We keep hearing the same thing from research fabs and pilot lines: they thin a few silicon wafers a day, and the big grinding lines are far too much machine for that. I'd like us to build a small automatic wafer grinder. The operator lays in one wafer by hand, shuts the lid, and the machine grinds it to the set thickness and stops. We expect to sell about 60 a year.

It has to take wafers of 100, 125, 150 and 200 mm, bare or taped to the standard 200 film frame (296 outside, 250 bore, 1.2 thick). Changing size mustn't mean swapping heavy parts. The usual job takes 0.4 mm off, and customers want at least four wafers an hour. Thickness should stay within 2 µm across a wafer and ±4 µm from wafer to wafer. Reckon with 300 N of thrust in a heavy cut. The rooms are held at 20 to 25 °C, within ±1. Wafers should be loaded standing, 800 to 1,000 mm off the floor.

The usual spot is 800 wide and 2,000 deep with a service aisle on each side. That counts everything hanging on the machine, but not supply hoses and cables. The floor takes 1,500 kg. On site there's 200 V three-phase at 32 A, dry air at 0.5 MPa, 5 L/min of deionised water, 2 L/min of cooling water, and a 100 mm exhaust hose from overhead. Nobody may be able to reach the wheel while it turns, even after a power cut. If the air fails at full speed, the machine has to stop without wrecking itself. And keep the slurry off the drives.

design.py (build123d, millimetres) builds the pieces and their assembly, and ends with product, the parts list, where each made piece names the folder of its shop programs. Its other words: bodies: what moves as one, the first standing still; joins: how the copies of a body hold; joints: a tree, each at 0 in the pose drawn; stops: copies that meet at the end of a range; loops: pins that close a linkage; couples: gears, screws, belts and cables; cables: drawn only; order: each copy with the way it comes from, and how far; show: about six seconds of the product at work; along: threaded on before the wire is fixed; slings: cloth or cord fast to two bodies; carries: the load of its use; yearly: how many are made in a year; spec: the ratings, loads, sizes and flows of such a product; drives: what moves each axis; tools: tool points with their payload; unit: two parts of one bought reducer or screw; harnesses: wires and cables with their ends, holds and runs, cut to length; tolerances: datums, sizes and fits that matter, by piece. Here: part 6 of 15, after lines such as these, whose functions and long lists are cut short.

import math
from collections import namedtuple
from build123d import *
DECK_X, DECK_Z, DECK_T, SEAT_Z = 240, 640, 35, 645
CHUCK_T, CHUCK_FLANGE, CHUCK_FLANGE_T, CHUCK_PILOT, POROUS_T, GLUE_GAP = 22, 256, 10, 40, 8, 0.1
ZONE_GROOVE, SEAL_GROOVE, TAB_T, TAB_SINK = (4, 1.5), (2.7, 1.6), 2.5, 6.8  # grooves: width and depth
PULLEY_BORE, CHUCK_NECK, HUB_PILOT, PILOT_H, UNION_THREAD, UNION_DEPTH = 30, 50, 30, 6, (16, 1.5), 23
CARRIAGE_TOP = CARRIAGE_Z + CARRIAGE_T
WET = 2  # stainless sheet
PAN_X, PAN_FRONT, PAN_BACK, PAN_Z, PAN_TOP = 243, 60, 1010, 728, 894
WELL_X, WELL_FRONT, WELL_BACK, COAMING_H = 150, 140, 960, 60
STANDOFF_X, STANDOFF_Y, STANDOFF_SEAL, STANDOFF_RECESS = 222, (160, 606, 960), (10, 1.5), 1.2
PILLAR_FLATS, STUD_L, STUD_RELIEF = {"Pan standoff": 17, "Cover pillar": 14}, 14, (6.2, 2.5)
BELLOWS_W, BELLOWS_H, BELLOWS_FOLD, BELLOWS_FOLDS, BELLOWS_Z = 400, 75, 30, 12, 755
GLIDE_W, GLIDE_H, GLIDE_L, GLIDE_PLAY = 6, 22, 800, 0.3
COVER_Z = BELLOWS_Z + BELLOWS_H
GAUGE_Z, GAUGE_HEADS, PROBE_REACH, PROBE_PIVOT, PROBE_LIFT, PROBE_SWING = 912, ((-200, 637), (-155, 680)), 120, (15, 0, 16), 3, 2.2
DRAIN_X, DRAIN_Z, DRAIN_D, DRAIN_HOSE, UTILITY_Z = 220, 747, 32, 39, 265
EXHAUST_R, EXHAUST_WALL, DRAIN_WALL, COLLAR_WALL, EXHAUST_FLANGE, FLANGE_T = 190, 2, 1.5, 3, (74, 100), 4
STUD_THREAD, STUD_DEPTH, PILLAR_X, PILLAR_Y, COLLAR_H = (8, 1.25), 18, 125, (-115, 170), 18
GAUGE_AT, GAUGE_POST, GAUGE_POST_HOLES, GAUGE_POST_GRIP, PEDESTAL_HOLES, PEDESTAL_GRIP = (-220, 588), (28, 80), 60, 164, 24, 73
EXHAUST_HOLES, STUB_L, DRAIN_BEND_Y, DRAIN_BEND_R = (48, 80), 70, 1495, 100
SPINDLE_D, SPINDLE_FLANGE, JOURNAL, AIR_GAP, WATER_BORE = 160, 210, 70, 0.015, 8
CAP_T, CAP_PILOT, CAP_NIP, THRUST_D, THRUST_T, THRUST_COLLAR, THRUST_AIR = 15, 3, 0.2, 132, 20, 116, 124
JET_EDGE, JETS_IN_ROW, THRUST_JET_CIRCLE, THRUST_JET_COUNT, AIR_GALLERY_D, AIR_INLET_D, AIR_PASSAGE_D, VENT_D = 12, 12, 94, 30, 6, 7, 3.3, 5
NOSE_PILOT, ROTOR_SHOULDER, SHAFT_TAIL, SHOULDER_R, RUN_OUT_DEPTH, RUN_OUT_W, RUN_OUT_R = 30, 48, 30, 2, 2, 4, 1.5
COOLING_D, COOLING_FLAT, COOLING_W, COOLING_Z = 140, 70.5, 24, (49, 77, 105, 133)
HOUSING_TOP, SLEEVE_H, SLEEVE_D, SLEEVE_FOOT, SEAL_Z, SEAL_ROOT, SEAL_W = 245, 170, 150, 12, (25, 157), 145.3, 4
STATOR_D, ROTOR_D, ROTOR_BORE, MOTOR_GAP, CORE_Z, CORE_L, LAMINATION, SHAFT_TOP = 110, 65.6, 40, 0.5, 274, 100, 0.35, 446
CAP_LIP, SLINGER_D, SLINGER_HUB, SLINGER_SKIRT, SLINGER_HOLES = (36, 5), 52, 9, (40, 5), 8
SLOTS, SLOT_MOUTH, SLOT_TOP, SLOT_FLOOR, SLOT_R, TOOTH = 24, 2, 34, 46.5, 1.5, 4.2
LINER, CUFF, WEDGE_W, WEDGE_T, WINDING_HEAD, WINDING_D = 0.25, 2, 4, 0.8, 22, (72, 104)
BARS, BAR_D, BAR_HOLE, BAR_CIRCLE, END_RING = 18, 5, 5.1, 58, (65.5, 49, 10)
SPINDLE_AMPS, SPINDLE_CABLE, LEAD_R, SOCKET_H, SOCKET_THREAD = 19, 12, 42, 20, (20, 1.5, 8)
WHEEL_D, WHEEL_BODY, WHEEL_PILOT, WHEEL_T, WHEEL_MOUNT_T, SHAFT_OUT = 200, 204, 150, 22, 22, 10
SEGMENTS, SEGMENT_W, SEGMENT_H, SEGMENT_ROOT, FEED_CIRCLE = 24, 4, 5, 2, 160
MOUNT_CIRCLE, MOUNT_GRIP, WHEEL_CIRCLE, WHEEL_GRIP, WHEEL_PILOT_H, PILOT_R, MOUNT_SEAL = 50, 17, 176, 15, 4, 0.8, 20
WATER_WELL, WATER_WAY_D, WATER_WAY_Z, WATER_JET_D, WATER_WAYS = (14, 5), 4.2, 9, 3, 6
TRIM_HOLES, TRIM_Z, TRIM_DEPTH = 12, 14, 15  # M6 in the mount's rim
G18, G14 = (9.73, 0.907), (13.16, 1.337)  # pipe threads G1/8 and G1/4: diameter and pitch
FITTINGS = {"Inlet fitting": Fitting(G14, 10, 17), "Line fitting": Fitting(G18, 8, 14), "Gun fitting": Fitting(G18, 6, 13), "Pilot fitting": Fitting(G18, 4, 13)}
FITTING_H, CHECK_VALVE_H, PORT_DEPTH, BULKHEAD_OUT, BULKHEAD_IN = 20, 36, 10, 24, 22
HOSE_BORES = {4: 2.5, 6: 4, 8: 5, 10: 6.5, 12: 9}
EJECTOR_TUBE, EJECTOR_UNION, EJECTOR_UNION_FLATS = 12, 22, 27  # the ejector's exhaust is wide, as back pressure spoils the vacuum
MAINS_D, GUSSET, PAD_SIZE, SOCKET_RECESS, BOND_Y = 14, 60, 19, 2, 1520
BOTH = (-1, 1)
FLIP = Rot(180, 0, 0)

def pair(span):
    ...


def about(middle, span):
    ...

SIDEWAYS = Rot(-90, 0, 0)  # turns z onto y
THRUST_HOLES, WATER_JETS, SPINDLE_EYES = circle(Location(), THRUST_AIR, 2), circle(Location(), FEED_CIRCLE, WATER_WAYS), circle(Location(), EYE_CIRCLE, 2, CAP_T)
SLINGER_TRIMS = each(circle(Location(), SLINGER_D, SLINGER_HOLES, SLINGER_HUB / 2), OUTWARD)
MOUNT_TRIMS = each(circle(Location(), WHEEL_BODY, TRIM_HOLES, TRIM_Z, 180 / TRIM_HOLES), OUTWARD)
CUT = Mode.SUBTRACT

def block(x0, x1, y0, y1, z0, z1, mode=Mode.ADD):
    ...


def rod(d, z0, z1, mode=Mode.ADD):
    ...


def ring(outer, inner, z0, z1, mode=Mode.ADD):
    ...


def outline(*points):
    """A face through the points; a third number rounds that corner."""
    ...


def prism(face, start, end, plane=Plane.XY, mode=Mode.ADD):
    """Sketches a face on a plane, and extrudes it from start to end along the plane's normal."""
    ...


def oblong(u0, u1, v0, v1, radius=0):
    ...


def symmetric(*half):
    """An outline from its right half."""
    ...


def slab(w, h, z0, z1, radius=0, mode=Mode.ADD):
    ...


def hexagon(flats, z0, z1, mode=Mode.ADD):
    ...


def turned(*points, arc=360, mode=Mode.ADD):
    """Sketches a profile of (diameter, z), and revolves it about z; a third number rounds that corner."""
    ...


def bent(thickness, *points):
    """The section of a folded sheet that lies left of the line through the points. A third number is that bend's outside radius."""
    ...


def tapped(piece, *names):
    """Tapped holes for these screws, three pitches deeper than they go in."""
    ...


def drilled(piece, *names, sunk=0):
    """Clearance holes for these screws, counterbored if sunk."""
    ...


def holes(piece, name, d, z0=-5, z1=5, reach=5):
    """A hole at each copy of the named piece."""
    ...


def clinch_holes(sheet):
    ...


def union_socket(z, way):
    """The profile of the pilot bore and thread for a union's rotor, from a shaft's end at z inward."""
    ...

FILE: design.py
def make_thrust_spacer():
    with BuildPart() as spacer:
        ring(THRUST_D - 0.04, THRUST_COLLAR + 1, 0, THRUST_T + 2 * AIR_GAP)
        with Locations(THRUST_HOLES):
            rod(AIR_PASSAGE_D, 0, THRUST_T + 1, CUT)
        with Locations(Pos(0, 0, THRUST_T / 2) * SIDEWAYS):  # vent
            rod(VENT_D, -THRUST_D / 2, 0, CUT)
    return spacer.part


def make_nose_cap():
    with BuildPart() as cap:
        turned((JOURNAL + 0.5, 0), (SPINDLE_D - 3, 0), (SPINDLE_D - 1, 2), (SPINDLE_D - 1, CAP_T - CAP_PILOT), (THRUST_D - 0.04, CAP_T - CAP_PILOT), (THRUST_D - 0.04, CAP_T), (JOURNAL + 0.5, CAP_T))
        holes("Nose cap", "Thrust pin", 2.98, -1, CAP_T)
        drilled("Nose cap", "Nose screw", sunk=6)
    return cap.part


COLLAR_Z, JOURNAL_D, JOURNAL_TOP, ROTOR_SEAT = about(CAP_T + 1.5 * THRUST_T + AIR_GAP, THRUST_T), JOURNAL - 2 * AIR_GAP, HOUSING_TOP + 5, ROTOR_BORE + 0.04


def run_out(seat_d, shoulder_d, z, way):
    """The profile from a ground seat through its relief to the rim of the shoulder at z; way points along the seat."""
    root, edge = round(seat_d) - 2 * RUN_OUT_DEPTH, z + way * RUN_OUT_W
    return (seat_d, edge), (root, edge, RUN_OUT_R), (root, z, RUN_OUT_R), (shoulder_d, z)


def make_spindle_shaft():
    tip, pilot, seat_top, tail = -SHAFT_OUT - PILOT_H, NOSE_PILOT - 0.01, CORE_Z + CORE_L, SHAFT_TAIL - 0.03
    under, over = [run_out(JOURNAL_D, THRUST_COLLAR, z, way) for z, way in zip(COLLAR_Z, BOTH)]
    with BuildPart() as shaft:
        turned((WATER_BORE, tip), (NOSE_PILOT - 2, tip), (pilot, tip + 1), (pilot, -SHAFT_OUT, PILOT_R), (JOURNAL_D, -SHAFT_OUT), *under, *over[::-1],
               (JOURNAL_D, JOURNAL_TOP - 2), (JOURNAL - 2, JOURNAL_TOP), (ROTOR_SHOULDER, JOURNAL_TOP, SHOULDER_R), *run_out(ROTOR_SEAT, ROTOR_SHOULDER, CORE_Z, 1)[::-1],
               (ROTOR_SEAT, seat_top), (ROTOR_BORE - 1, seat_top + 3), (tail, seat_top + 3, SHOULDER_R), (tail, SHAFT_TOP), *union_socket(SHAFT_TOP, -1))
        tapped("Spindle shaft", "Mount screw")
    return shaft.part


def make_stator_sleeve():
    with BuildPart() as sleeve:
        turned((STATOR_D, 0), (SPINDLE_D, 0), (SPINDLE_D, SLEEVE_FOOT), (SLEEVE_D, SLEEVE_FOOT), (SLEEVE_D, SLEEVE_H - 2), (SLEEVE_D - 1.5, SLEEVE_H), (STATOR_D, SLEEVE_H))
        for z in COOLING_Z:
            ring(SLEEVE_D, COOLING_D, z - COOLING_W / 2, z + COOLING_W / 2, CUT)
        for side, z0, z1 in zip((-1, 1, -1), COOLING_Z, COOLING_Z[1:]):  # the water crosses each rib at the far side
            block(side * COOLING_FLAT, side * SLEEVE_D, -SLEEVE_D, SLEEVE_D, z0, z1, CUT)
        for z in SEAL_Z:
            ring(SLEEVE_D, SEAL_ROOT, z - SEAL_W / 2, z + SEAL_W / 2, CUT)  # O-ring 145 x 3
        drilled("Stator sleeve", "Tie screw")
    return sleeve.part


def make_cooling_jacket():
    with BuildPart() as jacket:
        turned((SLEEVE_D + 2, 0), (SPINDLE_D, 0), (SPINDLE_D, SLEEVE_H - SLEEVE_FOOT), (SLEEVE_D + 0.1, SLEEVE_H - SLEEVE_FOOT), (SLEEVE_D + 0.1, 3))
        holes("Cooling jacket", "Spindle fitting", G18[0], -8, 0)
    return jacket.part


def make_end_cap():
    with BuildPart() as cap:
        turned((SHAFT_TAIL + 1, -CAP_PILOT), (STATOR_D - 0.03, -CAP_PILOT), (STATOR_D - 0.03, 0), (SPINDLE_D, 0), (SPINDLE_D, CAP_T - 1), (SPINDLE_D - 2, CAP_T), (SHAFT_TAIL + 1, CAP_T))
        ring(CAP_LIP[0], SHAFT_TAIL + 1, CAP_T, CAP_T + CAP_LIP[1])  # this lip stands under the slinger's skirt
        holes("End cap", "Spindle socket", SOCKET_THREAD[0], -CAP_T - CAP_PILOT, 0)
        with Locations(SPINDLE_EYES):  # M8 for the eye bolts that lift the spindle
            rod(8, -CAP_T, 0, CUT)
        drilled("End cap", "Tie screw")
        tapped("End cap", "Water union screw")
    return cap.part


def make_slinger():  # throws the union's drip clear of the motor; its free holes take set screws that trim the rotor's upper end
    skirt, drop = SLINGER_SKIRT
    with BuildPart() as slinger:
        turned((SHAFT_TAIL, 0), (skirt, 0), (skirt, -drop), (SLINGER_D, -drop), (SLINGER_D, SLINGER_HUB), (SHAFT_TAIL, SLINGER_HUB))
        with Locations(SLINGER_TRIMS):
            rod(4, -SLINGER_D / 4, 0, CUT)
    return slinger.part


# Induction motor: 4 poles in star, 48 turns a phase; 200 V at 233 Hz give 0.72 T in the gap, and 5.9 N m at 6800 rpm
# Its side pull, 4.3 N/um, stands against 17 N/um of the air bearing at the rotor; the first critical speed is 9400 rpm


def slot_corners(inset=0, top=SLOT_TOP):
    """The corners of a slot between two teeth with parallel flanks, or of what lies so far inside it."""
    angle, floor = math.pi / SLOTS, SLOT_FLOOR - inset
    near, far = (x * math.tan(angle) - (TOOTH / 2 + inset) / math.cos(angle) for x in (top, floor))
    return (top, -near), (floor, -far, SLOT_R - inset), (floor, far, SLOT_R - inset), (top, near)


def make_stator_core(stock=0):
    with BuildPart() as core:
        with BuildSketch():
            Circle((STATOR_D + 0.05) / 2 + stock)
            Circle(ROTOR_D / 2 + MOTOR_GAP - stock, mode=CUT)
            with PolarLocations(0, SLOTS):
                add(outline(*slot_corners()), mode=CUT)
            with PolarLocations(ROTOR_D / 2, SLOTS):
                Rectangle(2 * SLOT_MOUTH, SLOT_MOUTH, mode=CUT)
        extrude(amount=CORE_L)
    return core.part


def make_slot_liner():
    with BuildPart() as liner:
        prism(bent(LINER, *slot_corners()), -CUFF, CORE_L + CUFF)
    return liner.part


def make_slot_wedge():
    with BuildPart() as wedge:
        block(SLOT_TOP, SLOT_TOP + WEDGE_T, *pair(WEDGE_W), -CUFF, CORE_L + CUFF)
    return wedge.part


def make_stator_winding():
    inner, outer = WINDING_D
    with BuildPart() as winding:
        with Locations(FLIP, Pos(0, 0, CORE_L)):
            turned((2 * (SLOT_TOP + WEDGE_T) + 0.2, CUFF + 1), (outer, CUFF + 1, 4), (outer, WINDING_HEAD, 6), (inner, WINDING_HEAD, 6))
        with PolarLocations(0, SLOTS):
            prism(outline(*slot_corners(LINER, SLOT_TOP + WEDGE_T)), -CUFF - 1, CORE_L + CUFF + 1)
    return winding.part


def bar_holes(length):
    with PolarLocations(BAR_CIRCLE / 2, BARS):
        rod(BAR_HOLE, 0, length, CUT)


def make_rotor_core(stock=0):
    with BuildPart() as core:
        ring(ROTOR_D + 2 * stock, ROTOR_BORE - 2 * stock, 0, CORE_L)
        bar_holes(CORE_L)
    return core.part


def make_rotor_bar():
    with BuildPart() as bar:
        rod(BAR_D, -END_RING[2], CORE_L + END_RING[2])
    return bar.part


def make_rotor_end_ring():
    outer, inner, height = END_RING
    with BuildPart() as end_ring:
        ring(outer, inner, 0, height)
        bar_holes(height)
    return end_ring.part


def make_spindle_socket():
    d, _, length = SOCKET_THREAD
    with BuildPart() as shell:
        rod(d, -length, 0)
        hexagon(24, 0, 4)
        rod(23, 4, SOCKET_H)
        rod(19, SOCKET_H - SOCKET_RECESS, SOCKET_H, CUT)
    return shell.part


def support_sleeve(tube, start, end, stop):
    """A large soft tube is pushed over a sleeve, which stands on the tube's stop."""
    if tube in (10, 12):
        bore = HOSE_BORES[tube]
        ring(bore, bore - 1, start, end)
        ring(tube, bore - 1, stop - 4, stop + 4)

def make_push_in_fitting(name, height=FITTING_H):
    (d, _), tube, flats = FITTINGS[name]
    with BuildPart() as fitting:
        turned((0, -5), (d, -5), (d, 0), (tube + 5, 0), (tube + 5, height), (0, height))
        hexagon(flats, 0, 8)
        turned((0, -5), (0.75 * tube, -5), (0.75 * tube, height - 16), (tube, height - 16), (tube, height), (0, height), mode=CUT)
        support_sleeve(tube, -5, height, 0)
    return fitting.part


def make_wheel_mount():
    pilot, seat, recess, (well_d, well_z) = WHEEL_PILOT - 0.03, WHEEL_MOUNT_T - PILOT_H, MOUNT_SEAL + 4, WATER_WELL
    with BuildPart() as mount:
        turned((0, -WHEEL_PILOT_H), (pilot - 2, -WHEEL_PILOT_H), (pilot, 1 - WHEEL_PILOT_H), (pilot, 0, PILOT_R), (WHEEL_BODY, 0), (WHEEL_BODY, WHEEL_MOUNT_T), (0, WHEEL_MOUNT_T))
        turned((0, WHEEL_MOUNT_T), (NOSE_PILOT + 2, WHEEL_MOUNT_T), (NOSE_PILOT, WHEEL_MOUNT_T - 1), (NOSE_PILOT, seat - 0.3, PILOT_R), (recess, seat - 0.3),
               (recess, seat - SEAL_GROOVE[1], PILOT_R), (0, seat - SEAL_GROOVE[1]), mode=CUT)  # the shaft's end squeezes an O-ring in the recess
        rod(well_d, well_z, seat, CUT)
        holes("Wheel mount", "Mount plug", WATER_WAY_D, (well_d - WHEEL_BODY) / 2 - 1, 0)  # water runs outward to the wheel
        holes("Wheel mount", "Mount plug", 5, -9, 2)
        with Locations(WATER_JETS):
            rod(WATER_JET_D, 0, WATER_WAY_Z, CUT)
        with Locations(MOUNT_TRIMS):  # for the balance screws, and for a pin that holds the mount while the wheel is changed
            rod(6, -TRIM_DEPTH, 0, CUT)
        drilled("Wheel mount", "Mount screw", sunk=WHEEL_MOUNT_T + WHEEL_PILOT_H - MOUNT_GRIP)
        tapped("Wheel mount", "Wheel screw")
    return mount.part


def make_wheel_body():
    with BuildPart() as wheel:
        turned((WHEEL_PILOT, -WHEEL_T), (WHEEL_BODY, -WHEEL_T), (WHEEL_BODY, 0), (WHEEL_PILOT + 2, 0), (WHEEL_PILOT, -1))
        ring(WHEEL_D + 2 * GLUE_GAP, WHEEL_D - 2 * (SEGMENT_W + GLUE_GAP), -WHEEL_T, SEGMENT_ROOT - WHEEL_T, CUT)
        with Locations(WATER_JETS):
            rod(WATER_JET_D, -WHEEL_T, 0, CUT)
        drilled("Wheel body", "Wheel screw", sunk=WHEEL_T - WHEEL_GRIP)
    return wheel.part


def make_diamond_segment():
    inner, high = WHEEL_D - 2 * SEGMENT_W, SEGMENT_H + SEGMENT_ROOT
    with BuildPart() as segment:
        turned((inner, 0), (WHEEL_D, 0), (WHEEL_D, high), (inner, high), arc=0.8 * 360 / SEGMENTS)
    return segment.part


# ---------------------------------------------------------------- wet chamber


def pillar(name, height):
    """A hexagonal pillar on an M8 stud."""
    d, (neck, relief) = STUD_THREAD[0], STUD_RELIEF
    turned((0, -STUD_L), (d - 1, -STUD_L), (d, 0.5 - STUD_L), (d, -relief), (neck, -relief), (neck, 0), (0, 0))
    hexagon(PILLAR_FLATS[name], 0, height)


def make_pan_standoff():
    high, (bore, cord) = PAN_Z - SEAT_Z, STANDOFF_SEAL
    with BuildPart() as standoff:
        pillar("Pan standoff", high)
        rod(bore + 2 * cord, high - STANDOFF_RECESS, high, CUT)  # its O-ring seals the hole in the pan's floor
        tapped("Pan standoff", "Pan screw")
    return standoff.part


def make_cover_pillar():
    with BuildPart() as post:
        pillar("Cover pillar", COVER_Z - CARRIAGE_TOP)
        tapped("Cover pillar", "Cover screw")
    return post.part


def make_gauge_pedestal():  # carries the gauges' post on the bed; the pan's floor lies between them
    high, (bore, cord) = PAN_Z - SEAT_Z, STANDOFF_SEAL
    with BuildPart() as pedestal:
        slab(*GAUGE_POST, 0, high)
        with GridLocations(0, GAUGE_POST_HOLES, 1, 2):
            rod(bore + 2 * cord, high - STANDOFF_RECESS, high, CUT)
        drilled("Gauge pedestal", "Pedestal screw", sunk=high - PEDESTAL_GRIP)
        tapped("Gauge pedestal", "Gauge post screw")
    return pedestal.part


def make_gauge_post():
    with BuildPart() as post:
        slab(*GAUGE_POST, 0, GAUGE_Z - PAN_Z - WET)
        drilled("Gauge post", "Gauge post screw", sunk=GAUGE_Z - PAN_Z - GAUGE_POST_GRIP)
        tapped("Gauge post", "Gauge plate screw")
    return post.part


def make_drain_pan():
    high = PAN_TOP - PAN_Z
    with BuildPart() as tray:
        prism(bent(WET, (-PAN_X, high), (-PAN_X, 0), (PAN_X, 0), (PAN_X, high)), PAN_FRONT - PAN_BACK, 0, Plane.XZ)
        prism(oblong(-WELL_X, WELL_X, WELL_FRONT - PAN_FRONT, WELL_BACK - PAN_FRONT, WET), 0, WET, mode=CUT)
        drilled("Drain pan", "Pan screw", "Chamber screw")
        drilled("Drain pan", "Gauge post screw")
    return tray.part


def pan_end(name):
    prism(outline((-PAN_X, 0, 2 * WET), (PAN_X, 0, 2 * WET), (PAN_X, PAN_TOP - PAN_Z), (-PAN_X, PAN_TOP - PAN_Z)), 0, WET)
    clinch_holes(name)


def make_pan_front():
    with BuildPart() as end:
        pan_end("Pan front")
    return end.part


def make_pan_back():
    with BuildPart() as end:
        pan_end("Pan back")
        holes("Pan back", "Drain stub", DRAIN_D + 0.2)
        holes("Pan back", "Ejector union", EJECTOR_UNION + 0.3)
    return end.part


def make_coaming():
    x, y = WELL_X + WET, (WELL_BACK - WELL_FRONT) / 2 + WET
    with BuildPart() as coaming:
        prism(bent(WET, (WET - x, -y), (x, -y), (x, y)), 0, COAMING_H)
    return coaming.part


def make_bellows_glide():  # clipped over the coaming's edge; the folds ride on it
    top = COVER_Z - BELLOWS_FOLD - GLIDE_PLAY - PAN_Z - WET - COAMING_H
    with BuildPart() as glide:
        prism(symmetric((GLIDE_W / 2, top - GLIDE_H), (GLIDE_W / 2, top, 2)), *pair(GLIDE_L), Plane.XZ)
        slab(WET - 0.04, GLIDE_L, -GLIDE_H, 0, mode=CUT)
    return glide.part


def make_drain_stub():
    with BuildPart() as stub:
        ring(DRAIN_D, DRAIN_D - 2 * DRAIN_WALL, 0, STUB_L)
    return stub.part
